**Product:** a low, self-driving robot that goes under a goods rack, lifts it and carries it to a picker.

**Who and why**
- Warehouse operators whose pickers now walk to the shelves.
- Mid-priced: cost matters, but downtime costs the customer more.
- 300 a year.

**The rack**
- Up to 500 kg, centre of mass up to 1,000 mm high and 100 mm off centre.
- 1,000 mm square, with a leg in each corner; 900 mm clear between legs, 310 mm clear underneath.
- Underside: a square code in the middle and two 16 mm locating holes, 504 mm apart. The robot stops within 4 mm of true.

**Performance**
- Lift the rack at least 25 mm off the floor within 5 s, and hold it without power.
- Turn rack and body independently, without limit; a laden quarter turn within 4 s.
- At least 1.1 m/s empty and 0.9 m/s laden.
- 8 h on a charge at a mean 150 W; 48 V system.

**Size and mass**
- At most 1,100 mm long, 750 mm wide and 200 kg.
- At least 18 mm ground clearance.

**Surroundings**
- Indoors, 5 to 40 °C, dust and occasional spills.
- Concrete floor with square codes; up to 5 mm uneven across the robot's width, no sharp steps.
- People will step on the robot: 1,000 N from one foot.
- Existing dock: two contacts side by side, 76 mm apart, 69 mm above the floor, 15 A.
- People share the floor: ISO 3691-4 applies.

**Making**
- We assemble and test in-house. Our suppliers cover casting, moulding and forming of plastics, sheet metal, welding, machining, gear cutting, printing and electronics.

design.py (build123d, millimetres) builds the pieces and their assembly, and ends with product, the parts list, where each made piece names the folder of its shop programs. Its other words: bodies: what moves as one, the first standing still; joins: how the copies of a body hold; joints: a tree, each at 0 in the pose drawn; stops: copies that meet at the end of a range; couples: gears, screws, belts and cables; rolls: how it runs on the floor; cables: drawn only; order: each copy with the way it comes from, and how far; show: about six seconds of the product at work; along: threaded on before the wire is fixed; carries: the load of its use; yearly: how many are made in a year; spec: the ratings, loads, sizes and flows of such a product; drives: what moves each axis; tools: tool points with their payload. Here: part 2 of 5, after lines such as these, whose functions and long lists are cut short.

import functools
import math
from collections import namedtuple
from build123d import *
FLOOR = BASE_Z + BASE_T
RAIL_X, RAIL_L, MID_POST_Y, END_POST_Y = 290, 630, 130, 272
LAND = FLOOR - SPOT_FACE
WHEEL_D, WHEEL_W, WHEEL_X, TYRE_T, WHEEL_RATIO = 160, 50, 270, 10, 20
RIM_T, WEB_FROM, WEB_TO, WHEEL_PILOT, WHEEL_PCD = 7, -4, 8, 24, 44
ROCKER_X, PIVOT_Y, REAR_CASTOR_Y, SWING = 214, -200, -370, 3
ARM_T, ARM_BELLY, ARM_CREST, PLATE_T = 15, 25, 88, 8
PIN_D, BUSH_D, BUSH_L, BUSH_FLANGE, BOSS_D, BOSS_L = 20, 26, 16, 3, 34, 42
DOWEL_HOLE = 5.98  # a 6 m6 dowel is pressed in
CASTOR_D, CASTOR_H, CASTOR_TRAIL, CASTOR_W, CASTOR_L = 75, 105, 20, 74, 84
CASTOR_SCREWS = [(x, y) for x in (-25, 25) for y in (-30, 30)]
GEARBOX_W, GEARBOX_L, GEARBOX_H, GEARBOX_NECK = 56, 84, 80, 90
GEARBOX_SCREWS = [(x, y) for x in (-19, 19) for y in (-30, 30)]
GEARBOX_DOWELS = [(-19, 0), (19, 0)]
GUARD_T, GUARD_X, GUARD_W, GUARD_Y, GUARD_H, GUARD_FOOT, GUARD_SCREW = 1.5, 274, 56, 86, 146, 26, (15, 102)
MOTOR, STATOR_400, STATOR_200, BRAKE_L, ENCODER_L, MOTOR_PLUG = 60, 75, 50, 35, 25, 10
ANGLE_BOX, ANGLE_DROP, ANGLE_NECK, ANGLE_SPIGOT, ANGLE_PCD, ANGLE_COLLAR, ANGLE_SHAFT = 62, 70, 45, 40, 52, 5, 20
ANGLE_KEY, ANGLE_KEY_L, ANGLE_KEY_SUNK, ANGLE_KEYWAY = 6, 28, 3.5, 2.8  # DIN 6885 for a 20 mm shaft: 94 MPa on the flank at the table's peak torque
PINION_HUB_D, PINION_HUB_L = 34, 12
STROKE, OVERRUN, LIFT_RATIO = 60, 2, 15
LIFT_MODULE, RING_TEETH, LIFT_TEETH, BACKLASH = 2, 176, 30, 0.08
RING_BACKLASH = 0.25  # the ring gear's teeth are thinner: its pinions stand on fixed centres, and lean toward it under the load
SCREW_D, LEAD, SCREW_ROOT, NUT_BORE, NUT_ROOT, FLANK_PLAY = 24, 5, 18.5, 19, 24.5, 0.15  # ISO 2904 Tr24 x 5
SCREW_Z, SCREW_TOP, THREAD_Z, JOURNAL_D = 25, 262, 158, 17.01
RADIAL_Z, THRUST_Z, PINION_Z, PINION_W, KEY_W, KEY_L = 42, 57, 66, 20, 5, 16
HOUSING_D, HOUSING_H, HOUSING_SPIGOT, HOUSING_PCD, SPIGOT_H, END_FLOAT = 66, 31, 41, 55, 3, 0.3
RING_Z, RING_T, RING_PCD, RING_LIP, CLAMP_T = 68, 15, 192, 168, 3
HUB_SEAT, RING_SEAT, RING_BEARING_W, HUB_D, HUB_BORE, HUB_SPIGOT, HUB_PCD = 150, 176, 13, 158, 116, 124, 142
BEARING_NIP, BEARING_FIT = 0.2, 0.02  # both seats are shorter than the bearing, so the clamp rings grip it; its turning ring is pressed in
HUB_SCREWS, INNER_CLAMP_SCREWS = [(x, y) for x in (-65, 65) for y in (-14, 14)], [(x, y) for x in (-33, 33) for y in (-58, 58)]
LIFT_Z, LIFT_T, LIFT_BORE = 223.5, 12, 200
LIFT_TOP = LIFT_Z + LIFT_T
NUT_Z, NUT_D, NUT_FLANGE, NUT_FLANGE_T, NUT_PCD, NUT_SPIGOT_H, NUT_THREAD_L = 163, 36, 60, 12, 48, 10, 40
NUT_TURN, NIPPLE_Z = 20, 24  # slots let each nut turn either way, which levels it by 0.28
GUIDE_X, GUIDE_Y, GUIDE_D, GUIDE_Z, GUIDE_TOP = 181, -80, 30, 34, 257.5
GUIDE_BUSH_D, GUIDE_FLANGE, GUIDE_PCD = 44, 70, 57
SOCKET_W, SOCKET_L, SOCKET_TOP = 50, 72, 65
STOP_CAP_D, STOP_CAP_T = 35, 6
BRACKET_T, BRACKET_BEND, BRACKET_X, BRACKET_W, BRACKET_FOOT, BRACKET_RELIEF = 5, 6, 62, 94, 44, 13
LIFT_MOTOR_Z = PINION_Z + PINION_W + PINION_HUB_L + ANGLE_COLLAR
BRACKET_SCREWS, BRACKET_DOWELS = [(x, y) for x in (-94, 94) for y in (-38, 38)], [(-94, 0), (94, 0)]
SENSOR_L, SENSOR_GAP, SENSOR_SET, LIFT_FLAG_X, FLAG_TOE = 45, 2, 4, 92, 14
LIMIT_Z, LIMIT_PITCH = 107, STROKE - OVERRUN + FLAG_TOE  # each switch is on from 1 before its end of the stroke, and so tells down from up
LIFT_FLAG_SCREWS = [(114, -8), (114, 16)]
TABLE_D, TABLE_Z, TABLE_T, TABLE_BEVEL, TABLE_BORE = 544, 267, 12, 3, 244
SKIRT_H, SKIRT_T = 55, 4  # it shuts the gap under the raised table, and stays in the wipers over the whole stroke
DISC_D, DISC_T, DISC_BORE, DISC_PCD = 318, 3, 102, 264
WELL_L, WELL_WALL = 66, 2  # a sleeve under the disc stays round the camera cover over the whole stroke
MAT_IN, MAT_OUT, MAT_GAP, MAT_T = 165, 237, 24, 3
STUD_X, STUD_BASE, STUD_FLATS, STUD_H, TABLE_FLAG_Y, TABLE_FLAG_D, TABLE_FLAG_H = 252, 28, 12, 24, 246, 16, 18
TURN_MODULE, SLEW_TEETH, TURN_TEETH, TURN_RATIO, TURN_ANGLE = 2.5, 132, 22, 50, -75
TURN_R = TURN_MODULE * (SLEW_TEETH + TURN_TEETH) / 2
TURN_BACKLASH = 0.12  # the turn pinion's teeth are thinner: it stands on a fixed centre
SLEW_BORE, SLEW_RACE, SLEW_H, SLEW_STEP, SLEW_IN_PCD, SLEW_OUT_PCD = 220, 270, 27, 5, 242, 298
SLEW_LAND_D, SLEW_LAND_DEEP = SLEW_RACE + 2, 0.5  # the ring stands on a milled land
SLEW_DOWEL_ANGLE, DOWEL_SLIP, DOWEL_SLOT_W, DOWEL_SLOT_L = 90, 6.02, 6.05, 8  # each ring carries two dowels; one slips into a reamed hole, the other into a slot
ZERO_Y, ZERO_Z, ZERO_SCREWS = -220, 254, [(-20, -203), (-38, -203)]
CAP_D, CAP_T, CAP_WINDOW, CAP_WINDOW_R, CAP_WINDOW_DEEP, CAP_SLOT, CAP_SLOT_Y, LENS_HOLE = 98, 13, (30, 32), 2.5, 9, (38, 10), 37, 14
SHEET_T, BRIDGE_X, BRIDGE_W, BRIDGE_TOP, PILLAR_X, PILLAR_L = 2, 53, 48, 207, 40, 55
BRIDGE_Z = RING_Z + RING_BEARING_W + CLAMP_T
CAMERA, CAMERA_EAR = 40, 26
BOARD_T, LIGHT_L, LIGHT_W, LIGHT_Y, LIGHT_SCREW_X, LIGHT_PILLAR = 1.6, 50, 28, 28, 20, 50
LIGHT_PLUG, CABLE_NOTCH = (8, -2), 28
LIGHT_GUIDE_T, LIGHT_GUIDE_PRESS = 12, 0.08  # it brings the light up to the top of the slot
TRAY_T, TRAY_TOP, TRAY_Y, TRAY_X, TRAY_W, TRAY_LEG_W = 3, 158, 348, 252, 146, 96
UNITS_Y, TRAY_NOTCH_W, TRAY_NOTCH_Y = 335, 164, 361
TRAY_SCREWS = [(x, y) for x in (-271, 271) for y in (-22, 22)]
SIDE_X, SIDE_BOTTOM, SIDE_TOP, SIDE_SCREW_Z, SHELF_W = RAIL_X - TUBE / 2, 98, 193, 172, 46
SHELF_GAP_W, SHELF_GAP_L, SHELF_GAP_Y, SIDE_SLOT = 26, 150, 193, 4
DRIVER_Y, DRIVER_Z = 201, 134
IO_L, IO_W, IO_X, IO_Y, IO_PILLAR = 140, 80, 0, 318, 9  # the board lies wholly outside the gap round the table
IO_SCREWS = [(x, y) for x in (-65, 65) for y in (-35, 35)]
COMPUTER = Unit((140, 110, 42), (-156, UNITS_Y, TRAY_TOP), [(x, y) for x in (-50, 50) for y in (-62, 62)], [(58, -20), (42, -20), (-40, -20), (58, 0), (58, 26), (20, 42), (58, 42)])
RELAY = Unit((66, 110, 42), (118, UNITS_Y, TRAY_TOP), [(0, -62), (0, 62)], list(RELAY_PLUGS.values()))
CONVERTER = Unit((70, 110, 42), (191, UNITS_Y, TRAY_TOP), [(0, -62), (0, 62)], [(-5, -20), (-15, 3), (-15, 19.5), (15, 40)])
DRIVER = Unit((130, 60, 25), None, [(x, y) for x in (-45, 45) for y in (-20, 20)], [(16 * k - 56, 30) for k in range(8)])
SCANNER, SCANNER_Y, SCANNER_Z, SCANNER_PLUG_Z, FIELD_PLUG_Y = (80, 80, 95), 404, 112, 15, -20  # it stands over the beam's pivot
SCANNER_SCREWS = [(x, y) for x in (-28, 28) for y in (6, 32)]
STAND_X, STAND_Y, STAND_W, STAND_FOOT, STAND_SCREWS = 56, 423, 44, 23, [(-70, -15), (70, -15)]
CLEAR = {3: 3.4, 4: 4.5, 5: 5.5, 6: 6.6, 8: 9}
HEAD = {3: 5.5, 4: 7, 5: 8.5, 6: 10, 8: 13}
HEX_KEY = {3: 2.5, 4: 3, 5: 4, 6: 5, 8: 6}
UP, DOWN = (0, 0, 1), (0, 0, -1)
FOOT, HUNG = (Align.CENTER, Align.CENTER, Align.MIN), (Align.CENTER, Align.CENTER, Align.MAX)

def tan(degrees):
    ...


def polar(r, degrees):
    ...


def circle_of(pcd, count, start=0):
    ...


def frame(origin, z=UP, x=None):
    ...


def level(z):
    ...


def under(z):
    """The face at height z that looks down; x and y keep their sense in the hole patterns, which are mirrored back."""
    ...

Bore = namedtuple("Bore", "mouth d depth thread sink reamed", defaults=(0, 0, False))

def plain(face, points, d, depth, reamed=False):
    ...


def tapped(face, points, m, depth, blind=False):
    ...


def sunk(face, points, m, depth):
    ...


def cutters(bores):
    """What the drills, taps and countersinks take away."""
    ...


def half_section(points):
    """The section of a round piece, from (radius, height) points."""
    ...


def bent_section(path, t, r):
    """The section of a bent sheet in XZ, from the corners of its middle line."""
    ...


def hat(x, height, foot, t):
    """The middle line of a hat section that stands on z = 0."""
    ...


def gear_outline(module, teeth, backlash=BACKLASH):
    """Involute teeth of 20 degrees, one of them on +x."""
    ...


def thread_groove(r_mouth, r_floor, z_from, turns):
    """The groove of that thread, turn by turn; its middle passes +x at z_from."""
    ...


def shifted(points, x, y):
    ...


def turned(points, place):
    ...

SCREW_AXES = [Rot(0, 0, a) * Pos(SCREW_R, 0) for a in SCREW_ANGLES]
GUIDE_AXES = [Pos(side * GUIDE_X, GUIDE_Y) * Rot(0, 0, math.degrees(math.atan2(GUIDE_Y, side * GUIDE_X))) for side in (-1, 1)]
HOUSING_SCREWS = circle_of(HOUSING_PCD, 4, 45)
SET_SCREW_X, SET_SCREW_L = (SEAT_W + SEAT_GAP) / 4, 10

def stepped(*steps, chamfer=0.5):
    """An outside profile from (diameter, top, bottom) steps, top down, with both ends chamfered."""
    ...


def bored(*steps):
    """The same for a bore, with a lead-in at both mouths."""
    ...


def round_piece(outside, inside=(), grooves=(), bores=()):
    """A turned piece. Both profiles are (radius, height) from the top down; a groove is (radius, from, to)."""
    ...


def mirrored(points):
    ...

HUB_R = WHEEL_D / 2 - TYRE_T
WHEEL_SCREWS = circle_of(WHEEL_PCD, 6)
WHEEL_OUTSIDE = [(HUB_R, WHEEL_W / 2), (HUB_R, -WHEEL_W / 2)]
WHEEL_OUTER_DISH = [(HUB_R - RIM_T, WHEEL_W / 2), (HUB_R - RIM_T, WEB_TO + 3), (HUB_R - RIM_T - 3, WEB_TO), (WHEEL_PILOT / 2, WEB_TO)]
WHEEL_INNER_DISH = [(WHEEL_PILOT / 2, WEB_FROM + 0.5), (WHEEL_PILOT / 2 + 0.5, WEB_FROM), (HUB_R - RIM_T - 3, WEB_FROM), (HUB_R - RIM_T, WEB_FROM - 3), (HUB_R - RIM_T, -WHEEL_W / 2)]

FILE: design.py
WHEEL_BORES = plain(level(WEB_TO), WHEEL_SCREWS, CLEAR[8], WEB_TO - WEB_FROM)


def make_wheel_hub():
    return round_piece(WHEEL_OUTSIDE, WHEEL_OUTER_DISH + WHEEL_INNER_DISH, bores=WHEEL_BORES)


def make_tyre():
    with BuildPart() as tyre:
        revolve(half_section([(HUB_R, -WHEEL_W / 2), (WHEEL_D / 2, -WHEEL_W / 2), (WHEEL_D / 2, WHEEL_W / 2), (HUB_R, WHEEL_W / 2)]), Axis.Z)
        fillet(tyre.edges().filter_by(GeomType.CIRCLE).group_by(SortBy.RADIUS)[-1], 5)
    return tyre.part


GUARD_HALF = [(GUARD_Y - 50, GUARD_H), (GUARD_Y, GUARD_H - 50), (GUARD_Y, GUARD_T / 2), (GUARD_Y + GUARD_FOOT, GUARD_T / 2)]
GUARD_PATH = [(-x, z) for x, z in GUARD_HALF[::-1]] + GUARD_HALF


def make_wheel_guard():
    """x runs along the robot, +y toward its middle."""
    with BuildPart() as guard:
        extrude(bent_section(GUARD_PATH, GUARD_T, GUARD_T), amount=GUARD_W / 2, both=True)
        add(cutters(plain(level(GUARD_T), [(side * GUARD_SCREW[1], GUARD_SCREW[0]) for side in (-1, 1)], CLEAR[5], GUARD_T)), mode=Mode.SUBTRACT)
    return guard.part


# ================================================================ lift
SCREW_L, SCREW_SHOULDER, SCREW_STUD = SCREW_TOP - SCREW_Z, PINION_Z + PINION_W - SCREW_Z, RADIAL_Z - SCREW_Z
SCREW_PROFILE = stepped((SCREW_D, SCREW_L, SCREW_SHOULDER), (JOURNAL_D, SCREW_SHOULDER, SCREW_STUD), (10, SCREW_STUD, 0), chamfer=0.8)  # M10 at the foot
SCREW_RELIEFS = [(SCREW_ROOT / 2 - 0.25, THREAD_Z - SCREW_Z - 10, THREAD_Z - SCREW_Z), (3.9, SCREW_STUD - 3, SCREW_STUD)]
GROOVE_Z = THREAD_Z - SCREW_Z - LEAD
KEY_Z = PINION_Z + PINION_W / 2 - SCREW_Z
KEY_FLOOR, KEYWAY = 5.5, 2.3  # DIN 6885: 3 deep in a 17 mm shaft, 2.3 in the hub


def make_lift_screw():
    with BuildPart() as screw:
        add(round_piece(SCREW_PROFILE, grooves=SCREW_RELIEFS))
        for turn in thread_groove(SCREW_D / 2 + 0.3, SCREW_ROOT / 2, GROOVE_Z, round((SCREW_L - GROOVE_Z) / LEAD) + 1):
            add(turn, mode=Mode.SUBTRACT, clean=False)
        with BuildSketch(Plane.YZ.offset(KEY_FLOOR)):
            with Locations((0, KEY_Z)):
                SlotOverall(KEY_L, KEY_W, rotation=90)
        extrude(amount=KEY_W, mode=Mode.SUBTRACT, clean=False)
    return screw.part


NUT_SEAT = LIFT_Z - NUT_Z
NUT_L = NUT_SEAT + NUT_SPIGOT_H
NUT_FLOAT = 0.6  # nuts and bushes settle on their screws and posts before their flanges are tightened
NUT_OUTSIDE = stepped((NUT_D - NUT_FLOAT, NUT_L, NUT_SEAT), (NUT_FLANGE, NUT_SEAT, NUT_SEAT - NUT_FLANGE_T), (NUT_D, NUT_SEAT - NUT_FLANGE_T, 0))
NUT_INSIDE = bored((27, NUT_L, NUT_THREAD_L), (NUT_BORE, NUT_THREAD_L, 0))
NUT_SCREWS = circle_of(NUT_PCD, 4, 45)
NIPPLE = frame((NUT_D / 2, 0, NIPPLE_Z), (1, 0, 0))
NUT_BORES = tapped(level(NUT_SEAT), NUT_SCREWS, 6, NUT_FLANGE_T) + tapped(NIPPLE, [(0, 0)], 6, (NUT_D - NUT_BORE) / 2 + 1)
NUT_GROOVE_Z = (SCREW_Z + GROOVE_Z + LEAD / 2 - NUT_Z) % LEAD - 2 * LEAD
GUIDE_RUN = GUIDE_TOP - STROKE - OVERRUN - NUT_Z  # the step above it is the upper stop
BUSH_OUTSIDE = stepped((GUIDE_BUSH_D - NUT_FLOAT, NUT_L, NUT_SEAT), (GUIDE_FLANGE, NUT_SEAT, NUT_SEAT - NUT_FLANGE_T), (GUIDE_BUSH_D, NUT_SEAT - NUT_FLANGE_T, 0))
BUSH_INSIDE = bored((STOP_CAP_D + 2, NUT_L, GUIDE_RUN), (GUIDE_D, GUIDE_RUN, 0))
BUSH_SCREWS = circle_of(GUIDE_PCD, 4, 45)
BUSH_BORES = tapped(level(NUT_SEAT), BUSH_SCREWS, 6, NUT_FLANGE_T)


def make_lift_nut():
    with BuildPart() as nut:
        add(round_piece(NUT_OUTSIDE, NUT_INSIDE, bores=NUT_BORES))
        for turn in thread_groove(NUT_BORE / 2 - 0.3, NUT_ROOT / 2, NUT_GROOVE_Z, NUT_THREAD_L // LEAD + 2):
            add(turn, mode=Mode.SUBTRACT, clean=False)
    return nut.part


def make_guide_bush():
    return round_piece(BUSH_OUTSIDE, BUSH_INSIDE, bores=BUSH_BORES)


HOUSING_OUTSIDE = stepped((HOUSING_D, HOUSING_H, 0), (HOUSING_SPIGOT - 0.05, 0, -SPIGOT_H))
RADIAL_TOP = RADIAL_Z - LAND + 10 + END_FLOAT  # 51103 above; below, a 6003 C3 finds its own place in a slip seat, so that the lock nut can't preload the pair
HOUSING_INSIDE = bored((31, HOUSING_H, THRUST_Z - LAND), (21, THRUST_Z - LAND, RADIAL_TOP + 1), (31, RADIAL_TOP + 1, RADIAL_TOP), (35.02, RADIAL_TOP, -SPIGOT_H))
HOUSING_BORES = tapped(under(0), HOUSING_SCREWS, 5, 13, blind=True)


def make_screw_housing():
    return round_piece(HOUSING_OUTSIDE, HOUSING_INSIDE, bores=HOUSING_BORES)


def spur_pinion(module, teeth, bore, key, keyway, hub=0, backlash=BACKLASH):
    with BuildPart() as gear:
        extrude(gear_outline(module, teeth, backlash), amount=PINION_W, dir=UP)
        if hub:
            Cylinder(PINION_HUB_D / 2, hub, align=HUNG)
        revolve(half_section([(0, PINION_W), *bored((bore, PINION_W, -hub)), (0, -hub)]), Axis.Z, mode=Mode.SUBTRACT)
        Box(bore / 2 + keyway, key, 2 * PINION_W, align=(Align.MIN, Align.CENTER, Align.CENTER), mode=Mode.SUBTRACT)  # DIN 6885 keyway
    return gear.part


SCREW_PINION = (LIFT_MODULE, LIFT_TEETH, round(JOURNAL_D), KEY_W, KEYWAY)
LIFT_MOTOR_PINION = (LIFT_MODULE, LIFT_TEETH, ANGLE_SHAFT, ANGLE_KEY, ANGLE_KEYWAY, PINION_HUB_L)
TURN_PINION = (TURN_MODULE, TURN_TEETH, ANGLE_SHAFT, ANGLE_KEY, ANGLE_KEYWAY, PINION_HUB_L, TURN_BACKLASH)


def make_screw_pinion():
    return spur_pinion(*SCREW_PINION)


def make_lift_motor_pinion():
    return spur_pinion(*LIFT_MOTOR_PINION)


def make_turn_pinion():
    return spur_pinion(*TURN_PINION)


RING_BORE, RING_RECESS = RING_SEAT - BEARING_FIT, RING_BEARING_W - BEARING_NIP
RING_SCREWS = circle_of(RING_PCD, 6)
RING_BORES = tapped(under(0), RING_SCREWS, 5, RING_T)


def ring_windows():
    with BuildSketch() as windows:
        with PolarLocations(0, 6):
            SlotArc(CenterArc((0, 0), 136, 17, 26, mode=Mode.PRIVATE), 46)
    return windows.sketch


def make_ring_gear():
    with BuildPart() as gear:
        extrude(gear_outline(LIFT_MODULE, RING_TEETH, RING_BACKLASH), amount=RING_T, dir=UP)
        extrude(ring_windows(), amount=RING_T, dir=UP, mode=Mode.SUBTRACT)
        Cylinder(RING_LIP / 2, RING_T, align=FOOT, mode=Mode.SUBTRACT)
        add(cutters([Bore(under(0), RING_BORE, RING_RECESS, sink=RING_BORE + 1), *RING_BORES]), mode=Mode.SUBTRACT)  # the four-point bearing's seat
    return gear.part


def clamp_ring(outside, inside, points):
    with BuildPart() as ring:
        with BuildSketch():
            Circle(outside / 2)
            Circle(inside / 2, mode=Mode.SUBTRACT)
            with Locations(*points):
                Circle(CLEAR[5] / 2, mode=Mode.SUBTRACT)
        extrude(amount=CLAMP_T)
    return ring.part


def make_outer_clamp_ring():
    return clamp_ring(RING_PCD + 18, RING_LIP, RING_SCREWS)


def make_inner_clamp_ring():
    return clamp_ring(HUB_D, HUB_BORE, HUB_SCREWS + INNER_CLAMP_SCREWS)


HUB_TOP = RING_Z + RING_RECESS - LAND
HUB_OUTSIDE = stepped((HUB_SEAT - BEARING_FIT, HUB_TOP, RING_Z - LAND), (HUB_D, RING_Z - LAND, 0), (HUB_SPIGOT - 0.05, 0, -SPIGOT_H))
HUB_INSIDE = bored((HUB_BORE, HUB_TOP, -SPIGOT_H))
HUB_BORES = tapped(under(0), circle_of(HUB_PCD, 6, 30), 6, 16, blind=True) + tapped(level(HUB_TOP), HUB_SCREWS + INNER_CLAMP_SCREWS, 5, 14, blind=True)


def make_gear_hub():
    return round_piece(HUB_OUTSIDE, HUB_INSIDE, bores=HUB_BORES)


ANGLE_SCREWS = circle_of(ANGLE_PCD, 4, 45)
BRACKET_PATH = hat(BRACKET_X, LIFT_MOTOR_Z - FLOOR, BRACKET_FOOT, BRACKET_T)
BRACKET_BORES = plain(level(BRACKET_T), BRACKET_DOWELS, 6, BRACKET_T, reamed=True) + plain(level(LIFT_MOTOR_Z - FLOOR), ANGLE_SCREWS, CLEAR[5], BRACKET_T)


def make_motor_bracket():
    top = level(LIFT_MOTOR_Z - FLOOR)
    with BuildPart() as bracket:
        extrude(bent_section(BRACKET_PATH, BRACKET_T, BRACKET_BEND), amount=BRACKET_W / 2, both=True)
        with Locations((0, BRACKET_RELIEF - BRACKET_W / 2, 0)):
            Box(2 * BRACKET_X + BRACKET_FOOT - 4, BRACKET_W, LIFT_MOTOR_Z, align=(Align.CENTER, Align.MAX, Align.MIN), mode=Mode.SUBTRACT)  # the legs clear the ring gear
        add(cutters(plain(top, [(0, 0)], ANGLE_SPIGOT + 0.2, BRACKET_T) + plain(level(BRACKET_T), BRACKET_SCREWS, CLEAR[5], BRACKET_T) + BRACKET_BORES), mode=Mode.SUBTRACT)
    return bracket.part


SOCKET_H, SOCKET_DEEP, SOCKET_BORE = SOCKET_TOP - FLOOR, SOCKET_TOP - GUIDE_Z, GUIDE_D - 0.04  # the post is pressed in
GUIDE_L, GUIDE_PLAY, SLEEVE_L, SLEEVE_D, SLEEVE_WALL = GUIDE_TOP - GUIDE_Z, 0.05, NUT_Z - OVERRUN - SOCKET_TOP, 35, 2
GUIDE_PROFILE = stepped((GUIDE_D - GUIDE_PLAY, GUIDE_L, SOCKET_DEEP), (GUIDE_D, SOCKET_DEEP, 0), chamfer=1)
GUIDE_BORES = tapped(level(GUIDE_L), [(0, 0)], 8, 16, blind=True) + tapped(under(0), [(0, 0)], 8, 20, blind=True)


def make_guide_socket():
    """Its end at +x carries the rocker's forward stop."""
    with BuildPart() as socket:
        with Locations((-SOCKET_W / 2, 0)):
            Box(SOCKET_L, SOCKET_W, SOCKET_H, align=(Align.MIN, Align.CENTER, Align.MIN))
        add(cutters([Bore(level(SOCKET_H), SOCKET_BORE, SOCKET_DEEP, sink=SOCKET_BORE + 1), Bore(level(SOCKET_H), 13, SOCKET_H)]), mode=Mode.SUBTRACT)
    return socket.part


def make_guide_post():
    return round_piece(GUIDE_PROFILE, bores=GUIDE_BORES)


STOP_CAP_PROFILE, STOP_CAP_BORES = stepped((STOP_CAP_D, STOP_CAP_T, 0)), sunk(level(STOP_CAP_T), [(0, 0)], 8, STOP_CAP_T)


def make_stop_cap():
    return round_piece(STOP_CAP_PROFILE, bores=STOP_CAP_BORES)


def make_stop_sleeve():
    return ring(SLEEVE_D - 2 * SLEEVE_WALL, SLEEVE_D, SLEEVE_L)


TURN_AXIS = Pos(*polar(TURN_R, TURN_ANGLE))

SLEW_IN_SCREWS, SLEW_IN_DOWELS = circle_of(SLEW_IN_PCD, 8, 22.5), circle_of(SLEW_IN_PCD, 2, SLEW_DOWEL_ANGLE)
SLEW_OUT_SCREWS, SLEW_OUT_DOWELS = circle_of(SLEW_OUT_PCD, 8, 22.5), circle_of(SLEW_OUT_PCD, 2, SLEW_DOWEL_ANGLE)
LIFT_SLOT_AT, LIFT_HOLE_AT = SLEW_IN_DOWELS  # the round hole lies on the turn pinion's side
TABLE_SLOT_AT, TABLE_HOLE_AT = SLEW_OUT_DOWELS
LIFT_HALF = [(100, -225), (182, -182), (GUIDE_X + 40, GUIDE_Y - 28), (GUIDE_X + 40, GUIDE_Y + 28), (182, 0), (182, 182)]
LIFT_SEATS = [(*axis.position, d) for axes, d in ((SCREW_AXES, NUT_D), (GUIDE_AXES, GUIDE_BUSH_D), ([TURN_AXIS], ANGLE_SPIGOT)) for axis in axes]
LIFT_BORES = (plain(level(LIFT_T), [p for axis in GUIDE_AXES for p in turned(BUSH_SCREWS, axis)], CLEAR[6], LIFT_T) + sunk(level(LIFT_T), turned(ANGLE_SCREWS, TURN_AXIS), 5, LIFT_T)
              + tapped(level(LIFT_T), SLEW_IN_SCREWS, 8, LIFT_T) + tapped(level(LIFT_T), ZERO_SCREWS + LIFT_FLAG_SCREWS, 5, LIFT_T))


def dowel_slot(at, stock=0):
    """It points at the other dowel's hole, and takes up the scatter of their distance."""
    with BuildSketch() as slot:
        with Locations(at):
            SlotOverall(DOWEL_SLOT_L - 2 * stock, DOWEL_SLOT_W - 2 * stock, rotation=SLEW_DOWEL_ANGLE)
    return slot.sketch


def nut_slots():
    with BuildSketch() as slots:
        with Locations(*SCREW_AXES):
            with PolarLocations(0, 4, 45):
                SlotArc(CenterArc((0, 0), NUT_PCD / 2, -NUT_TURN, 2 * NUT_TURN, mode=Mode.PRIVATE), CLEAR[6])
    return slots.sketch


def make_lift_plate():
    with BuildPart() as plate:
        with BuildSketch() as outline:
            Polygon(*LIFT_HALF, *mirrored(LIFT_HALF), align=None)
            fillet(outline.vertices(), 30)
            Circle(LIFT_BORE / 2, mode=Mode.SUBTRACT)
            for x, y, _, d in LIFT_SEATS:
                with Locations((x, y)):
                    Circle(d / 2, mode=Mode.SUBTRACT)
        extrude(amount=LIFT_T)
        with Locations((0, 0, LIFT_T)):
            Cylinder(SLEW_LAND_D / 2, SLEW_LAND_DEEP, align=HUNG, mode=Mode.SUBTRACT)
        extrude(nut_slots(), amount=LIFT_T, dir=UP, mode=Mode.SUBTRACT)
        extrude(dowel_slot(LIFT_SLOT_AT), amount=LIFT_T, dir=UP, mode=Mode.SUBTRACT)
        add(cutters(LIFT_BORES + plain(level(LIFT_T), [LIFT_HOLE_AT], DOWEL_SLIP, LIFT_T)), mode=Mode.SUBTRACT)
    return plate.part


FLAG_DROP = LIFT_Z - LIMIT_Z + OVERRUN / 2
LIFT_FLAG_PATH = [(LIFT_FLAG_X, -FLAG_DROP), (LIFT_FLAG_X, -SHEET_T / 2), (LIFT_FLAG_X + 31, -SHEET_T / 2)]


def make_lift_flag():
    """Only its toe passes the two limit switches."""
    with BuildPart() as flag:
        extrude(bent_section(LIFT_FLAG_PATH, SHEET_T, SHEET_T), amount=30, both=True)
        with Locations((LIFT_FLAG_X, -18, 0)):
            Box(80, 30, 2 * FLAG_DROP, align=(Align.CENTER, Align.MAX, Align.CENTER), mode=Mode.SUBTRACT)
        with Locations((LIFT_FLAG_X, 14, -14)):
            Box(10, 40, FLAG_DROP - FLAG_TOE - 14, align=(Align.CENTER, Align.MAX, Align.MAX), mode=Mode.SUBTRACT)
        add(cutters(plain(level(0), LIFT_FLAG_SCREWS, CLEAR[5], SHEET_T)), mode=Mode.SUBTRACT)
    return flag.part


# ================================================================ turntable
TABLE_FLAGS, STUDS = [(0, -TABLE_FLAG_Y), (0, TABLE_FLAG_Y)], [(-STUD_X, 0), (STUD_X, 0)]
DISC_SCREWS = circle_of(DISC_PCD, 4, 45)
RECESS_D, RECESS_Z = DISC_D + 3, TABLE_T - DISC_T
TABLE_BORES = (sunk(level(RECESS_Z), SLEW_OUT_SCREWS, 8, RECESS_Z) + plain(level(RECESS_Z), [TABLE_HOLE_AT], DOWEL_SLIP, RECESS_Z, reamed=True) + tapped(level(RECESS_Z), DISC_SCREWS, 3, RECESS_Z)
               + tapped(level(TABLE_T), STUDS, 8, TABLE_T) + sunk(level(TABLE_T), TABLE_FLAGS, 5, TABLE_T))
DISC_BORES = sunk(level(DISC_T), DISC_SCREWS, 3, DISC_T)


def make_table():
    rim = [(TABLE_D / 2 - TABLE_BEVEL / tan(30), TABLE_T), (TABLE_D / 2, TABLE_T - TABLE_BEVEL), (TABLE_D / 2, 0)]
    with BuildPart() as table:
        add(round_piece(rim, [(RECESS_D / 2, TABLE_T), (RECESS_D / 2, RECESS_Z), (TABLE_BORE / 2, RECESS_Z), (TABLE_BORE / 2, 0)], bores=TABLE_BORES))
        extrude(dowel_slot(TABLE_SLOT_AT), amount=RECESS_Z, dir=UP, mode=Mode.SUBTRACT)
    return table.part


def make_table_skirt():
    return ring(TABLE_D - 2 * SKIRT_T, TABLE_D, SKIRT_H, -SKIRT_H)


def make_inner_disc():
    return round_piece([(DISC_D / 2, DISC_T), (DISC_D / 2, 0)], [(DISC_BORE / 2, DISC_T), (DISC_BORE / 2, 0)], bores=DISC_BORES)


def make_well_sleeve():
    return ring(DISC_BORE, DISC_BORE + 2 * WELL_WALL, WELL_L, -WELL_L)


def make_table_pad():
    with BuildPart() as pad:
        with BuildSketch() as sector:
            Circle(MAT_OUT)
            Circle(MAT_IN, mode=Mode.SUBTRACT)
            with Locations((MAT_GAP / 2, MAT_GAP / 2)):
                Rectangle(MAT_OUT, MAT_OUT, align=Align.MIN, mode=Mode.INTERSECT)
            fillet(sector.vertices(), 3)
        extrude(amount=MAT_T)
    return pad.part


STUD_BASE_H, STUD_THREAD, STUD_PIN = MAT_T - 1, 11, 14  # the collar lies under the pads' face, so the rack stands on rubber
STUD_CONE = [(2, STUD_H), (3, STUD_H - 1), (STUD_PIN / 2, STUD_H - 14), (STUD_PIN / 2, STUD_BASE_H), (STUD_BASE / 2 - 0.5, STUD_BASE_H), (STUD_BASE / 2, STUD_BASE_H - 0.5)]
STUD_SHANK = [(STUD_BASE / 2, 0), (4, 0), (4, 0.7 - STUD_THREAD), (3.3, -STUD_THREAD)]  # M8; eye bolts take the studs' places to hoist the robot
STUD_RELIEF = (3.1, -2.5, 0)


def make_rack_stud():
    with BuildPart() as stud:
        add(round_piece(STUD_CONE + STUD_SHANK, grooves=[STUD_RELIEF]))
        with Locations((0, 0, STUD_BASE_H)):
            with GridLocations(STUD_FLATS + STUD_PIN, 0, 2, 1):
                Box(STUD_PIN, STUD_PIN, STUD_H, align=FOOT, mode=Mode.SUBTRACT)  # spanner flats
    return stud.part


TABLE_FLAG_PROFILE = stepped((TABLE_FLAG_D, 0, -TABLE_FLAG_H))
TABLE_FLAG_BORES = tapped(level(0), [(0, 0)], 5, TABLE_FLAG_H)


def make_table_flag():
    return round_piece(TABLE_FLAG_PROFILE, bores=TABLE_FLAG_BORES)


ZERO_PATH = [(0, ZERO_Z - LIFT_TOP + 11), (0, SHEET_T / 2), (26, SHEET_T / 2)]


def make_zero_bracket():
    """x points toward the table's axis."""
    with BuildPart() as bracket:
        extrude(Pos(0, 18) * bent_section(ZERO_PATH, SHEET_T, SHEET_T), amount=30, both=True)
        add(cutters(plain(level(SHEET_T), [(y - ZERO_Y, -x) for x, y in ZERO_SCREWS], CLEAR[5], SHEET_T)), mode=Mode.SUBTRACT)
        add(cutters(plain(frame((SHEET_T / 2, 0, ZERO_Z - LIFT_TOP), (1, 0, 0)), [(0, 0)], 12.5, SHEET_T)), mode=Mode.SUBTRACT)
    return bracket.part


# ================================================================ cameras
LEG_H = BRIDGE_TOP - SHEET_T - BRIDGE_Z
LEG_PATH = [(PILLAR_X - 6.5, LEG_H - SHEET_T / 2), (BRIDGE_X, LEG_H - SHEET_T / 2), (BRIDGE_X, SHEET_T / 2), (BRIDGE_X + 22, SHEET_T / 2)]
CAMERA_SCREWS, PILLARS = [(-CAMERA_EAR, 0), (CAMERA_EAR, 0)], [(-PILLAR_X, 0), (PILLAR_X, 0)]
LIGHT_SCREWS = [(-LIGHT_SCREW_X, 0), (LIGHT_SCREW_X, 0)]
CAP_PROFILE = stepped((CAP_D, CAP_T, 0))
CAP_BORES = tapped(under(0), PILLARS, 4, 9, blind=True)


def make_camera_leg():
    with BuildPart() as leg:
        extrude(bent_section(LEG_PATH, SHEET_T, SHEET_T), amount=BRIDGE_W / 2, both=True)
        add(cutters(plain(level(LEG_H), PILLARS[1:], CLEAR[4], SHEET_T) + plain(level(SHEET_T), HUB_SCREWS[2:], CLEAR[5], SHEET_T)), mode=Mode.SUBTRACT)
        with BuildSketch(Plane.YZ.offset(BRIDGE_X)):
            with Locations((0, LIMIT_Z - BRIDGE_Z), (0, LIMIT_Z + LIMIT_PITCH - BRIDGE_Z)):
                SlotOverall(12.5 + SENSOR_SET, 12.5, rotation=90)  # the limit switches are set in height
        extrude(amount=SHEET_T, both=True, mode=Mode.SUBTRACT)
    return leg.part


def make_camera_plate():
    with BuildPart() as plate:
        with BuildSketch() as outline:
            Rectangle(2 * BRIDGE_X - 6, BRIDGE_W)
            Rectangle(LIGHT_L + 2, LIGHT_Y + 6, align=(Align.CENTER, Align.MIN))
            with Locations((0, CAMERA / 2 + 1)):
                Rectangle(CABLE_NOTCH, LIGHT_Y, align=(Align.CENTER, Align.MIN), mode=Mode.SUBTRACT)
            fillet(outline.vertices(), 3)
        extrude(amount=SHEET_T)
        add(cutters(plain(level(SHEET_T), CAMERA_SCREWS + PILLARS, CLEAR[4], SHEET_T) + plain(level(SHEET_T), shifted(LIGHT_SCREWS, 0, LIGHT_Y), CLEAR[3], SHEET_T)), mode=Mode.SUBTRACT)
    return plate.part


def make_camera_cover():
    with BuildPart() as cap:
        add(round_piece(CAP_PROFILE, bores=CAP_BORES))
        with BuildSketch(Plane.XY.offset(CAP_T)):
            RectangleRounded(*CAP_WINDOW, CAP_WINDOW_R)
        extrude(amount=-CAP_WINDOW_DEEP, mode=Mode.SUBTRACT)
        with BuildSketch():
            Circle(LENS_HOLE / 2)
            with Locations((0, CAP_SLOT_Y)):
                SlotOverall(*CAP_SLOT)
        extrude(amount=CAP_T, mode=Mode.SUBTRACT)
    return cap.part


def make_light_guide():
    """Deep-red acrylic, which looks black and passes the LEDs' light; its top is frosted, and so lights the whole code."""
    with BuildPart() as guide:
        with BuildSketch():
            SlotOverall(CAP_SLOT[0] + LIGHT_GUIDE_PRESS, CAP_SLOT[1] + LIGHT_GUIDE_PRESS)
        extrude(amount=LIGHT_GUIDE_T)
    return guide.part


def bare_board(length, width, screws):
    with BuildPart() as board:
        with BuildSketch():
            Rectangle(length, width)
            with Locations(*screws):
                Circle(1.6, mode=Mode.SUBTRACT)
        extrude(amount=BOARD_T)
    return board.part


def make_light_board():
    return bare_board(LIGHT_L, LIGHT_W, LIGHT_SCREWS)


def make_io_board():
    return bare_board(IO_L, IO_W, IO_SCREWS)


# ================================================================ trays
TRAY_PATH = hat(TRAY_X, TRAY_TOP - FLOOR, 30, TRAY_T)
TRAY_UNIT_SCREWS = [p for u in (COMPUTER, RELAY, CONVERTER) for p in shifted(u.screws, *u.at[:2])]
TRAY_BORES = (plain(level(TRAY_TOP - FLOOR), shifted(IO_SCREWS, IO_X, IO_Y - TRAY_Y), 4.2, TRAY_T)
              + plain(level(TRAY_TOP - FLOOR), shifted(TRAY_UNIT_SCREWS, 0, -TRAY_Y), 5.4, TRAY_T))  # for self-clinching standoffs and nuts


def make_front_tray():
    with BuildPart() as tray:
        extrude(bent_section(TRAY_PATH, TRAY_T, TRAY_T), amount=TRAY_LEG_W / 2, both=True)
        with BuildSketch(Plane(Pos(0, UNITS_Y - TRAY_Y, TRAY_TOP - FLOOR))):
            RectangleRounded(2 * (SIDE_X - SHELF_W) - 6, TRAY_W, 8)
        extrude(amount=-TRAY_T)
        with BuildSketch(Plane(Pos(0, TRAY_NOTCH_Y - TRAY_Y, TRAY_TOP - FLOOR))):
            RectangleRounded(TRAY_NOTCH_W, TRAY_W, 8, align=(Align.CENTER, Align.MIN))  # for the scanner
        extrude(amount=-TRAY_T, mode=Mode.SUBTRACT)
        add(cutters(TRAY_BORES + plain(level(TRAY_T), TRAY_SCREWS, CLEAR[5], TRAY_T)), mode=Mode.SUBTRACT)
    return tray.part


STAND_PATH = hat(STAND_X, SCANNER_Z - FLOOR, STAND_FOOT, TRAY_T)


def make_scanner_bracket():
    with BuildPart() as bracket:
        extrude(bent_section(STAND_PATH, TRAY_T, TRAY_T), amount=STAND_W / 2, both=True)
        add(cutters(plain(level(SCANNER_Z - FLOOR), shifted(SCANNER_SCREWS, 0, SCANNER_Y - STAND_Y), CLEAR[5], TRAY_T) + plain(level(TRAY_T), STAND_SCREWS, CLEAR[5], TRAY_T)), mode=Mode.SUBTRACT)
    return bracket.part


SIDE_PATH = [(TRAY_T / 2, SIDE_BOTTOM - SIDE_TOP), (TRAY_T / 2, -TRAY_T / 2), (SHELF_W, -TRAY_T / 2)]
SIDE_FACE = frame((TRAY_T, 0, -SIDE_TOP), (1, 0, 0))
SIDE_SCREWS = [(side * y, SIDE_SCREW_Z) for side in (-1, 1) for y in (MID_POST_Y, END_POST_Y)]
DRIVER_SCREWS = [p for side in (-1, 1) for p in shifted(DRIVER.screws, side * DRIVER_Y, DRIVER_Z)]


def make_side_tray():
    """Carries two drivers and spreads their heat; the cables are tied to its shelf, which takes them over the wheel and under the table's skirt. x points inward."""
    with BuildPart() as tray:
        extrude(bent_section(SIDE_PATH, TRAY_T, TRAY_T), amount=END_POST_Y + 12, both=True)
        with GridLocations(0, 2 * SHELF_GAP_Y, 1, 2):
            Box(2 * SHELF_GAP_W, SHELF_GAP_L, 24, mode=Mode.SUBTRACT)  # over the drivers' plugs
        with BuildSketch(Plane(SIDE_FACE)):
            RectangleRounded(2 * GUARD_Y + 8, 2 * (FLOOR + GUARD_H + 3), 10)
        extrude(amount=-TRAY_T, mode=Mode.SUBTRACT)
        with BuildSketch():
            with Locations(((SHELF_GAP_W + SHELF_W) / 2, 0)):
                with GridLocations(0, 50, 1, 11):
                    SlotOverall(12, 4, rotation=90)  # for cable ties
        extrude(amount=-TRAY_T, mode=Mode.SUBTRACT)
        with BuildSketch(Plane(SIDE_FACE)):
            with Locations(*SIDE_SCREWS):
                SlotCenterToCenter(SIDE_SLOT, CLEAR[4])  # for the screws in the posts
        extrude(amount=-TRAY_T, mode=Mode.SUBTRACT)
        add(cutters(plain(SIDE_FACE, DRIVER_SCREWS, CLEAR[4], TRAY_T)), mode=Mode.SUBTRACT)
    return tray.part


# ================================================================ bought parts
def ring(bore, outside, height, z=0):
    with BuildPart() as part:
        with BuildSketch(Plane.XY.offset(z)):
            Circle(outside / 2)
            Circle(bore / 2, mode=Mode.SUBTRACT)
        extrude(amount=height)
    return part.part


def hexagon(across_flats, z):
    with BuildSketch(Plane.XY.offset(z)) as outline:
        RegularPolygon(across_flats / 2, 6, major_radius=False)
    return outline.sketch


def screw(head, m, length, key, key_deep):
    """From the head's outline, (radius, height) from the top down."""
    with BuildPart() as part:
        revolve(half_section([(0, head[0][1]), *head, (m / 2, 0.1 * m - length), (0.4 * m, -length), (0, -length)]), Axis.Z)
        extrude(hexagon(key, head[0][1]), amount=-key_deep, mode=Mode.SUBTRACT)
    return part.part


def make_cap_screw(m, length):
    return screw([(0.45 * HEAD[m], m), (HEAD[m] / 2, 0.9 * m), (HEAD[m] / 2, 0), (m / 2, 0)], m, length, HEX_KEY[m], 0.55 * m)


def make_countersunk_screw(m, length):
    return screw([(1.12 * m, 0), (m / 2, -0.62 * m)], m, length, HEX_KEY[m] * 0.8, 0.44 * m)


def make_button_screw(m, length):
    r = 5.25 if m == 6 else 0.95 * m
    return screw([(0.45 * r, 0.55 * m), (0.75 * r, 0.38 * m), (r, 0.09 * m), (r, 0), (m / 2, 0)], m, length, HEX_KEY[m] * 0.8, 0.33 * m)


def make_flanged_button_screw():
    """ISO 7380-2 M4 x 8."""
    return screw([(1.7, 2.2), (2.9, 1.6), (3.7, 0.8), (4.7, 0.8), (4.7, 0), (2, 0)], 4, 8, 2.5, 1.3)


FLANGE_BOLT_D = 6  # thread, major diameter
FLANGE_BOLT_L = 20  # length under the flange
FLANGE_BOLT_PITCH = 1  # thread pitch, coarse
FLANGE_BOLT_S = 10  # across flats
FLANGE_BOLT_K = 6.6  # head height with the flange
FLANGE_BOLT_DC = 14.2  # flange diameter
FLANGE_BOLT_EDGE = 1.1  # flange thickness at its edge


def make_flange_bolt_bolt():
    up = (Align.CENTER, Align.CENTER, Align.MIN)
    with BuildPart() as bolt:
        with BuildSketch():
            RegularPolygon(FLANGE_BOLT_S / 2, 6, major_radius=False)
        extrude(amount=FLANGE_BOLT_K)
        Cone(0.475 * FLANGE_BOLT_S + 1.732 * FLANGE_BOLT_K, 0.475 * FLANGE_BOLT_S, FLANGE_BOLT_K, align=up, mode=Mode.INTERSECT)  # takes the top corners off
        Cylinder(FLANGE_BOLT_DC / 2, FLANGE_BOLT_EDGE, align=up)
        with Locations((0, 0, FLANGE_BOLT_EDGE)):
            Cone(FLANGE_BOLT_DC / 2, FLANGE_BOLT_S / 2, 0.22 * (FLANGE_BOLT_DC - FLANGE_BOLT_S), align=up)  # the flange slopes up to the flats
        with Locations((0, 0, FLANGE_BOLT_PITCH - FLANGE_BOLT_L)):
            Cylinder(FLANGE_BOLT_D / 2, FLANGE_BOLT_L - FLANGE_BOLT_PITCH, align=up)
        with Locations((0, 0, -FLANGE_BOLT_L)):
            Cone(FLANGE_BOLT_D / 2 - 0.7 * FLANGE_BOLT_PITCH, FLANGE_BOLT_D / 2, FLANGE_BOLT_PITCH, align=up)
    return bolt.part


def make_tapping_screw():
    with BuildPart() as part:
        revolve(half_section([(0, 2.4), (1.8, 2.4), (2.75, 1.4), (2.75, 0), (1.45, 0), (1.45, -7.2), (0.3, -9.5), (0, -9.5)]), Axis.Z)
        with Locations((0, 0, 2.4)):
            Box(3, 0.7, 2.6, mode=Mode.SUBTRACT)
            Box(0.7, 3, 2.6, mode=Mode.SUBTRACT)
    return part.part


def make_set_screw():
    return screw([(3, 0)], 6, SET_SCREW_L, 3, 3.5)


def make_nut(m, across_flats, height, collar=0):
    with BuildPart() as nut:
        extrude(hexagon(across_flats, 0), amount=height)
        if collar:
            with Locations((0, 0, height)):
                Cone(0.47 * across_flats, 0.4 * across_flats, collar, align=FOOT)
        Hole(m / 2)
    return nut.part


def make_standoff(m, across_flats, length, stud=0):
    with BuildPart() as standoff:
        extrude(hexagon(across_flats, 0), amount=length)
        Cylinder(m / 2, 10 if stud else length, align=FOOT, mode=Mode.SUBTRACT)
        if stud:
            with Locations((0, 0, length)):
                Cylinder(m / 2, stud, align=FOOT)
    return standoff.part


def make_washer(bore, outside, t):
    return ring(bore, outside, t)


def make_clinch_nut():
    return round_piece([(3.95, 2), (3.95, 0), (2.7, 0), (2.7, -0.9)], [(2, 2), (2, -0.9)])


GREASE_NIPPLE_D = 6  # thread, major diameter
GREASE_NIPPLE_DEEP = 5.5  # length of the thread
GREASE_NIPPLE_AF = 7  # hexagon, across flats
GREASE_NIPPLE_BODY = 3  # height of the hexagon
GREASE_NIPPLE_ANGLE = 0  # the head's lean from the thread's axis
GREASE_NIPPLE_Z = 3  # height at which the head's axis leaves the thread's
GREASE_NIPPLE_OUT = 0  # along the head's axis to its foot
GREASE_NIPPLE_HEAD = 6.5  # diameter of the head's bead, which the coupler grips


def make_grease_nipple_nipple():
    lean = math.radians(GREASE_NIPPLE_ANGLE)
    along = (math.sin(lean), 0, math.cos(lean))
    with BuildPart() as nipple:
        Cylinder(GREASE_NIPPLE_D / 2, GREASE_NIPPLE_DEEP, align=(Align.CENTER, Align.CENTER, Align.MAX))
        chamfer(nipple.edges().group_by(Axis.Z)[0], 0.6)
        with BuildSketch():
            RegularPolygon(GREASE_NIPPLE_AF / 2, 6, major_radius=False, rotation=30)  # a flat faces +x
        extrude(amount=GREASE_NIPPLE_BODY)
        with BuildSketch(Plane(origin=(0, 0, GREASE_NIPPLE_Z), x_dir=(along[2], 0, -along[0]), z_dir=(0, -1, 0))):  # half the head
            f = GREASE_NIPPLE_OUT
            Polygon((0, 0), (3, 0), (3, f), (2.45, f + 1.4), (2.45, f + 2.8), (GREASE_NIPPLE_HEAD / 2, f + 3.8), (GREASE_NIPPLE_HEAD / 2, f + 4.9), (1.6, f + 7.5), (0, f + 7.5), align=None)
        revolve(axis=Axis((0, 0, GREASE_NIPPLE_Z), along))
        with Locations(Plane(origin=(0, 0, GREASE_NIPPLE_Z), x_dir=(along[2], 0, -along[0]), z_dir=along).offset(GREASE_NIPPLE_OUT + 7.5)):
            Cylinder(1, 1, mode=Mode.SUBTRACT)
            with Locations((0, 0, -0.9)):
                Sphere(0.9)  # the ball that closes it
        with Locations((0, 0, -GREASE_NIPPLE_DEEP)):
            Cylinder(1.25, GREASE_NIPPLE_DEEP + GREASE_NIPPLE_Z, align=(Align.CENTER, Align.CENTER, Align.MIN), mode=Mode.SUBTRACT)
    return nipple.part


def make_dowel():
    return round_piece(stepped((6, 16, 0), chamfer=0.6))


EXTERNAL_CIRCLIP_T = 1.2  # ring thickness
EXTERNAL_CIRCLIP_LUG = 4  # height of the lugs, across the ring
EXTERNAL_CIRCLIP_B = 2.6  # ring's width opposite the gap
EXTERNAL_CIRCLIP_HOLE = 2  # plier holes
EXTERNAL_CIRCLIP_WIDE = 4  # width of a lug, along the ring
EXTERNAL_CIRCLIP_GROOVE = 19  # groove diameter
EXTERNAL_CIRCLIP_GAP = 3.6  # gap between the lugs, fitted


def make_external_circlip_ring():
    inner = EXTERNAL_CIRCLIP_GROOVE / 2  # it sits on the groove's floor
    across = EXTERNAL_CIRCLIP_GAP / 2 + EXTERNAL_CIRCLIP_WIDE / 2  # from the middle to a plier hole
    with BuildPart() as ring:
        with BuildSketch() as flat:
            with Locations((0, 0.2 * EXTERNAL_CIRCLIP_B)):
                Circle(inner + 0.8 * EXTERNAL_CIRCLIP_B)  # off centre: the ring thins towards its lugs
            with Locations((-across, -0.6 * inner), (across, -0.6 * inner)):
                Rectangle(EXTERNAL_CIRCLIP_WIDE, inner + EXTERNAL_CIRCLIP_LUG, align=(Align.CENTER, Align.MAX))
            Circle(inner + EXTERNAL_CIRCLIP_LUG, mode=Mode.INTERSECT)
            Circle(inner, mode=Mode.SUBTRACT)
            Rectangle(EXTERNAL_CIRCLIP_GAP, inner + 2 * EXTERNAL_CIRCLIP_LUG, align=(Align.CENTER, Align.MAX), mode=Mode.SUBTRACT)
            fillet(flat.vertices(), 0.15 * EXTERNAL_CIRCLIP_B)
            down = math.sqrt((inner + EXTERNAL_CIRCLIP_LUG - EXTERNAL_CIRCLIP_HOLE) ** 2 - across**2)
            with Locations((-across, -down), (across, -down)):
                Circle(EXTERNAL_CIRCLIP_HOLE / 2, mode=Mode.SUBTRACT)  # for the pliers
        extrude(amount=EXTERNAL_CIRCLIP_T)
    return ring.part


THRUST_BALL_BEARING_BORE = 17  # bore of the shaft washer
THRUST_BALL_BEARING_OD = 30  # outside diameter of the housing washer
THRUST_BALL_BEARING_H = 9  # height
THRUST_BALL_BEARING_HB = 18  # bore of the housing washer, clear of the shaft
THRUST_BALL_BEARING_R = 0.3  # smallest corner radius of the washers
THRUST_BALL_BEARING_BALL = 4.762  # ball diameter
THRUST_BALL_BEARING_N = 13  # balls


def thrust_ball_bearing_helper(bore, outside):
    with BuildPart() as washer:
        Cylinder(outside / 2, (THRUST_BALL_BEARING_H - 0.55 * THRUST_BALL_BEARING_BALL) / 2, align=(Align.CENTER, Align.CENTER, Align.MIN))
        Cylinder(bore / 2, THRUST_BALL_BEARING_H, mode=Mode.SUBTRACT)
        fillet(washer.edges().filter_by(GeomType.CIRCLE).group_by(Axis.Z)[0], THRUST_BALL_BEARING_R)
        with Locations((0, 0, THRUST_BALL_BEARING_H / 2 + 0.02 * THRUST_BALL_BEARING_BALL - 0.02)):
            Torus((THRUST_BALL_BEARING_BORE + THRUST_BALL_BEARING_OD) / 4, 0.52 * THRUST_BALL_BEARING_BALL, mode=Mode.SUBTRACT)  # the groove that the balls run in
    return washer.part


def make_thrust_ball_bearing_housing_washer():
    return thrust_ball_bearing_helper(THRUST_BALL_BEARING_HB, THRUST_BALL_BEARING_OD)


def make_thrust_ball_bearing_balls():
    with BuildPart() as balls:
        Cylinder((THRUST_BALL_BEARING_BORE + THRUST_BALL_BEARING_OD) / 4 + 0.58 * THRUST_BALL_BEARING_BALL, 0.35 * THRUST_BALL_BEARING_BALL)  # the cage
        Cylinder((THRUST_BALL_BEARING_BORE + THRUST_BALL_BEARING_OD) / 4 - 0.58 * THRUST_BALL_BEARING_BALL, THRUST_BALL_BEARING_H, mode=Mode.SUBTRACT)
        with PolarLocations((THRUST_BALL_BEARING_BORE + THRUST_BALL_BEARING_OD) / 4, THRUST_BALL_BEARING_N):
            Sphere(THRUST_BALL_BEARING_BALL / 2)
    return Pos(0, 0, THRUST_BALL_BEARING_H / 2) * balls.part


def make_thrust_ball_bearing_shaft_washer():
    return Location((0, 0, THRUST_BALL_BEARING_H), (180, 0, 0)) * thrust_ball_bearing_helper(THRUST_BALL_BEARING_BORE, THRUST_BALL_BEARING_OD - 0.2)


def make_parallel_key(width, length):
    with BuildPart() as key:
        with BuildSketch():
            SlotOverall(length, width)
        extrude(amount=width)
        chamfer(key.faces().sort_by(Axis.Z)[0].edges() + key.faces().sort_by(Axis.Z)[-1].edges(), 0.3)
    return key.part


THIN_SECTION_BEARING_D = 150  # bore
THIN_SECTION_BEARING_OD = 176  # outer diameter
THIN_SECTION_BEARING_B = 13  # width
THIN_SECTION_BEARING_PITCH = 163.0  # balls' circle
THIN_SECTION_BEARING_BALL = 6.5  # ball diameter, about
THIN_SECTION_BEARING_N = 46  # balls, about
THIN_SECTION_BEARING_LIP = 166.9  # outer ring's inner diameter at the top; wider where angular contact leaves the shoulder off


def thin_section_bearing_helper(bore, outer, lip):  # a ring with the balls' groove; lip is the diameter next to the balls at the top
    with BuildPart() as ring:
        with BuildSketch(Plane.XZ):
            with Locations(((bore + outer) / 4, THIN_SECTION_BEARING_B / 2)):
                Rectangle((outer - bore) / 2, THIN_SECTION_BEARING_B)
            chamfer(vertices(), THIN_SECTION_BEARING_B * 0.04)
            with Locations((THIN_SECTION_BEARING_PITCH / 2, THIN_SECTION_BEARING_B / 2)):
                Circle(THIN_SECTION_BEARING_BALL * 0.52, mode=Mode.SUBTRACT)
                Rectangle(lip - THIN_SECTION_BEARING_PITCH, THIN_SECTION_BEARING_B / 2, align=(Align.CENTER, Align.MIN), mode=Mode.SUBTRACT)
        revolve(axis=Axis.Z)
    return ring.part


def make_thin_section_bearing_outer_ring():
    return thin_section_bearing_helper(THIN_SECTION_BEARING_PITCH + THIN_SECTION_BEARING_BALL * 0.6, THIN_SECTION_BEARING_OD, THIN_SECTION_BEARING_LIP)


def make_thin_section_bearing_inner_ring():
    return thin_section_bearing_helper(THIN_SECTION_BEARING_D, THIN_SECTION_BEARING_PITCH - THIN_SECTION_BEARING_BALL * 0.6, THIN_SECTION_BEARING_PITCH + THIN_SECTION_BEARING_BALL * 0.6)


def make_thin_section_bearing_balls():
    with BuildPart() as balls:
        with BuildSketch(Plane.XZ):  # the cage, open towards the bottom
            with Locations((THIN_SECTION_BEARING_PITCH / 2, THIN_SECTION_BEARING_B / 2 + THIN_SECTION_BEARING_BALL * 0.2)):
                Rectangle(THIN_SECTION_BEARING_BALL * 0.35, THIN_SECTION_BEARING_BALL * 0.8)
        revolve(axis=Axis.Z)
        with Locations((0, 0, THIN_SECTION_BEARING_B / 2)):
            with PolarLocations(THIN_SECTION_BEARING_PITCH / 2, THIN_SECTION_BEARING_N):
                Sphere(THIN_SECTION_BEARING_BALL / 2)
    return balls.part


def make_pivot_bush():
    r = BUSH_D / 2 + 0.02  # r7 as sold
    return round_piece([(16, BUSH_FLANGE), (16, 0), (r, 0), (r, BUSH_FLANGE - BUSH_L + 0.5), (r - 0.5, BUSH_FLANGE - BUSH_L)], bored((PIN_D, BUSH_FLANGE, BUSH_FLANGE - BUSH_L)))


def make_slewing_inner_ring():
    race = SLEW_RACE / 2 - 0.3
    with BuildPart() as inner:
        add(round_piece([(race, SLEW_H), (race, 21), (race + 5, 16), (race, 11), (race, 0)], bored((SLEW_BORE, SLEW_H, 0))))
        add(cutters(plain(level(SLEW_H), SLEW_IN_SCREWS, 14, 8.5) + plain(level(SLEW_H), SLEW_IN_SCREWS, CLEAR[8], SLEW_H) + plain(under(0), SLEW_IN_DOWELS, DOWEL_HOLE, 10)), mode=Mode.SUBTRACT)
    return inner.part


SLEW_THREADS = tapped(level(SLEW_STEP + SLEW_H), SLEW_OUT_SCREWS, 8, SLEW_H)


def make_slewing_outer_ring():
    race, top = SLEW_RACE / 2, SLEW_STEP + SLEW_H
    with BuildPart() as outer:
        extrude(level(SLEW_STEP) * gear_outline(TURN_MODULE, SLEW_TEETH), amount=SLEW_H, dir=UP)
        revolve(half_section([(0, top), (race, top), (race, 21), (race + 5, 16), (race, 11), (race, 0), (0, 0)]), Axis.Z, mode=Mode.SUBTRACT)
        add(cutters(SLEW_THREADS + plain(level(top), SLEW_OUT_DOWELS, DOWEL_HOLE, 8)), mode=Mode.SUBTRACT)
    return outer.part

CASTOR_THREADS = tapped(level(0), CASTOR_SCREWS, 8, PLATE_T)
CASTOR_AXLE = (0, -CASTOR_TRAIL, CASTOR_D / 2 - CASTOR_H)


def make_castor_top():
    with BuildPart() as top:
        with BuildSketch():
            RectangleRounded(CASTOR_W, CASTOR_L, 8)
        extrude(amount=-PLATE_T)
        add(round_piece([(10, -PLATE_T), (10, -18), (14, -18), (14, -22)]))  # king pin
        add(cutters(CASTOR_THREADS), mode=Mode.SUBTRACT)
    return top.part


def make_castor_fork():
    with BuildPart() as fork:
        add(round_piece([(30, -PLATE_T - 0.1), (30, -26)]))
        with BuildSketch(Plane.YZ):
            with Locations(CASTOR_AXLE[1:]):
                Circle(15)
            with Locations((0, -25)):
                Rectangle(54, 2)
            make_hull()
        extrude(amount=6, both=True)
        with Locations(frame(CASTOR_AXLE, (1, 0, 0))):
            Hole(6.05)
        add(round_piece([(10.1, -PLATE_T), (10.1, -17.9), (14.1, -17.9), (14.1, -22.1)]), mode=Mode.SUBTRACT)
    return fork.part


def make_castor_wheels():
    """Both wheels on their axle, along z."""
    half = [(9, 28), (9, 26.5), (26, 25), (27, 26.5), (CASTOR_D / 2 - 2, 26.5), (CASTOR_D / 2, 24.5), (CASTOR_D / 2, 9), (CASTOR_D / 2 - 2, 7), (10, 7), (10, 6.2), (6, 6.2)]
    return round_piece(half + [(r, -z) for r, z in half[::-1]])


# Servo motors: z runs back from the flange, the plugs are on +y.
def motor_block(z, length, room, plug=None):
    with BuildPart() as block:
        with BuildSketch(Plane.XY.offset(z)) as section:
            Rectangle(MOTOR, MOTOR)
            chamfer(section.vertices(), 11)
        extrude(amount=length)
        if plug:
            with Locations((plug, MOTOR / 2, z + length / 2)):
                Box(14, 12, 16, align=(Align.CENTER, Align.MIN, Align.CENTER))
        for d, low, high in room:
            with Locations((0, 0, z + low)):
                Cylinder(d / 2, high - low, align=FOOT, mode=Mode.SUBTRACT)
    return block.part


def make_stator(length):
    with BuildPart() as stator:
        add(motor_block(0, length, [(34, 8, length)]))
        with BuildSketch():
            RectangleRounded(MOTOR, MOTOR, 4)
        extrude(amount=7)
        with Locations((0, 0, 7)):
            with PolarLocations(35, 4, 45):
                Cylinder(4, 5, align=FOOT)  # flange screws
        Hole(7.1)
    return stator.part


def make_brake(stator):
    return motor_block(stator, BRAKE_L, [(8.2, 0, BRAKE_L), (47, 22.8, 27.2)], -MOTOR_PLUG)


def make_encoder(stator):
    return motor_block(stator + BRAKE_L, ENCODER_L, [(40, 0, 14)], MOTOR_PLUG)


def make_rotor(stator, neck):
    """Code disc, brake disc, magnets and the shaft that reaches into the gearbox."""
    code = stator + BRAKE_L + 8
    return round_piece(stepped((34, code + 2, code), (8, code, stator + 27), (45, stator + 27, stator + 23), (8, stator + 23, stator - 2), (33, stator - 2, 10), (14, 10, 11 - neck)))


def gearbox_neck(start, neck, z):
    """Adds the adapter and the flange that carry the motor on +x, and bores them for its shaft."""
    with Locations(frame((start, 0, z), (1, 0, 0))):
        Cylinder(27, neck - start - 8, align=FOOT)
    with BuildSketch(Plane(frame((neck, 0, z), (1, 0, 0)))) as flange:
        RectangleRounded(MOTOR, MOTOR, 4)
    extrude(flange.sketch, amount=-8)
    with Locations(frame((0, 0, z), (1, 0, 0))):
        Cylinder(7.1, neck, align=FOOT, mode=Mode.SUBTRACT)


GEARBOX_FACES = [frame((0, side * GEARBOX_H / 2, 0), (0, side, 0), (0, 0, 1)) for side in (-1, 1)]
GEARBOX_THREADS = [b for face in GEARBOX_FACES for b in tapped(face, GEARBOX_SCREWS, 6, 14)]
FLANGE_Z = WHEEL_X + WEB_FROM - ROCKER_X
FLANGE_THREADS = tapped(level(FLANGE_Z), WHEEL_SCREWS, 8, 15)


def make_drive_gearbox():
    with BuildPart() as case:
        Box(GEARBOX_L, GEARBOX_H, GEARBOX_W)
        chamfer(case.edges().filter_by(Axis.Z), 4)
        Cylinder(38, FLANGE_Z - 6, align=FOOT)
        gearbox_neck(GEARBOX_L / 2, GEARBOX_NECK, 0)
        add(round_piece([(31.1, FLANGE_Z), (31.1, 14), (10.1, 14), (10.1, -22)]), mode=Mode.SUBTRACT)
        add(cutters(GEARBOX_THREADS + [b for face in GEARBOX_FACES for b in plain(face, GEARBOX_DOWELS, 6, 8)]), mode=Mode.SUBTRACT)
    return case.part


def make_drive_output():
    return round_piece(stepped((WHEEL_PILOT - 0.04, FLANGE_Z + 6, FLANGE_Z), (62, FLANGE_Z, 14.1), (20, 14.1, -21.9)), bores=FLANGE_THREADS)


ANGLE_THREADS = tapped(level(0), ANGLE_SCREWS, 5, 11)
ANGLE_SEAT = PINION_HUB_L + PINION_W
ANGLE_END = ANGLE_COLLAR + ANGLE_SEAT - 0.5
SHAFT_THREADS = tapped(level(ANGLE_END), [(0, 0)], 6, 16)


def make_angle_gearbox():
    with BuildPart() as case:
        Cylinder(ANGLE_BOX / 2, ANGLE_DROP - ANGLE_BOX / 2, align=HUNG)
        Cylinder(ANGLE_SPIGOT / 2 - 0.02, SPIGOT_H, align=FOOT)
        with BuildSketch(Plane.XY.offset(-ANGLE_DROP)):
            RectangleRounded(ANGLE_BOX, ANGLE_BOX, 6)
        extrude(amount=ANGLE_BOX / 2, both=True)
        gearbox_neck(ANGLE_BOX / 2, ANGLE_NECK, -ANGLE_DROP)
        add(round_piece([(12.6, SPIGOT_H), (12.6, -10), (20.1, -10), (20.1, -30), (10.1, -30), (10.1, -ANGLE_DROP - 15)]), mode=Mode.SUBTRACT)
        add(cutters(ANGLE_THREADS), mode=Mode.SUBTRACT)
    return case.part
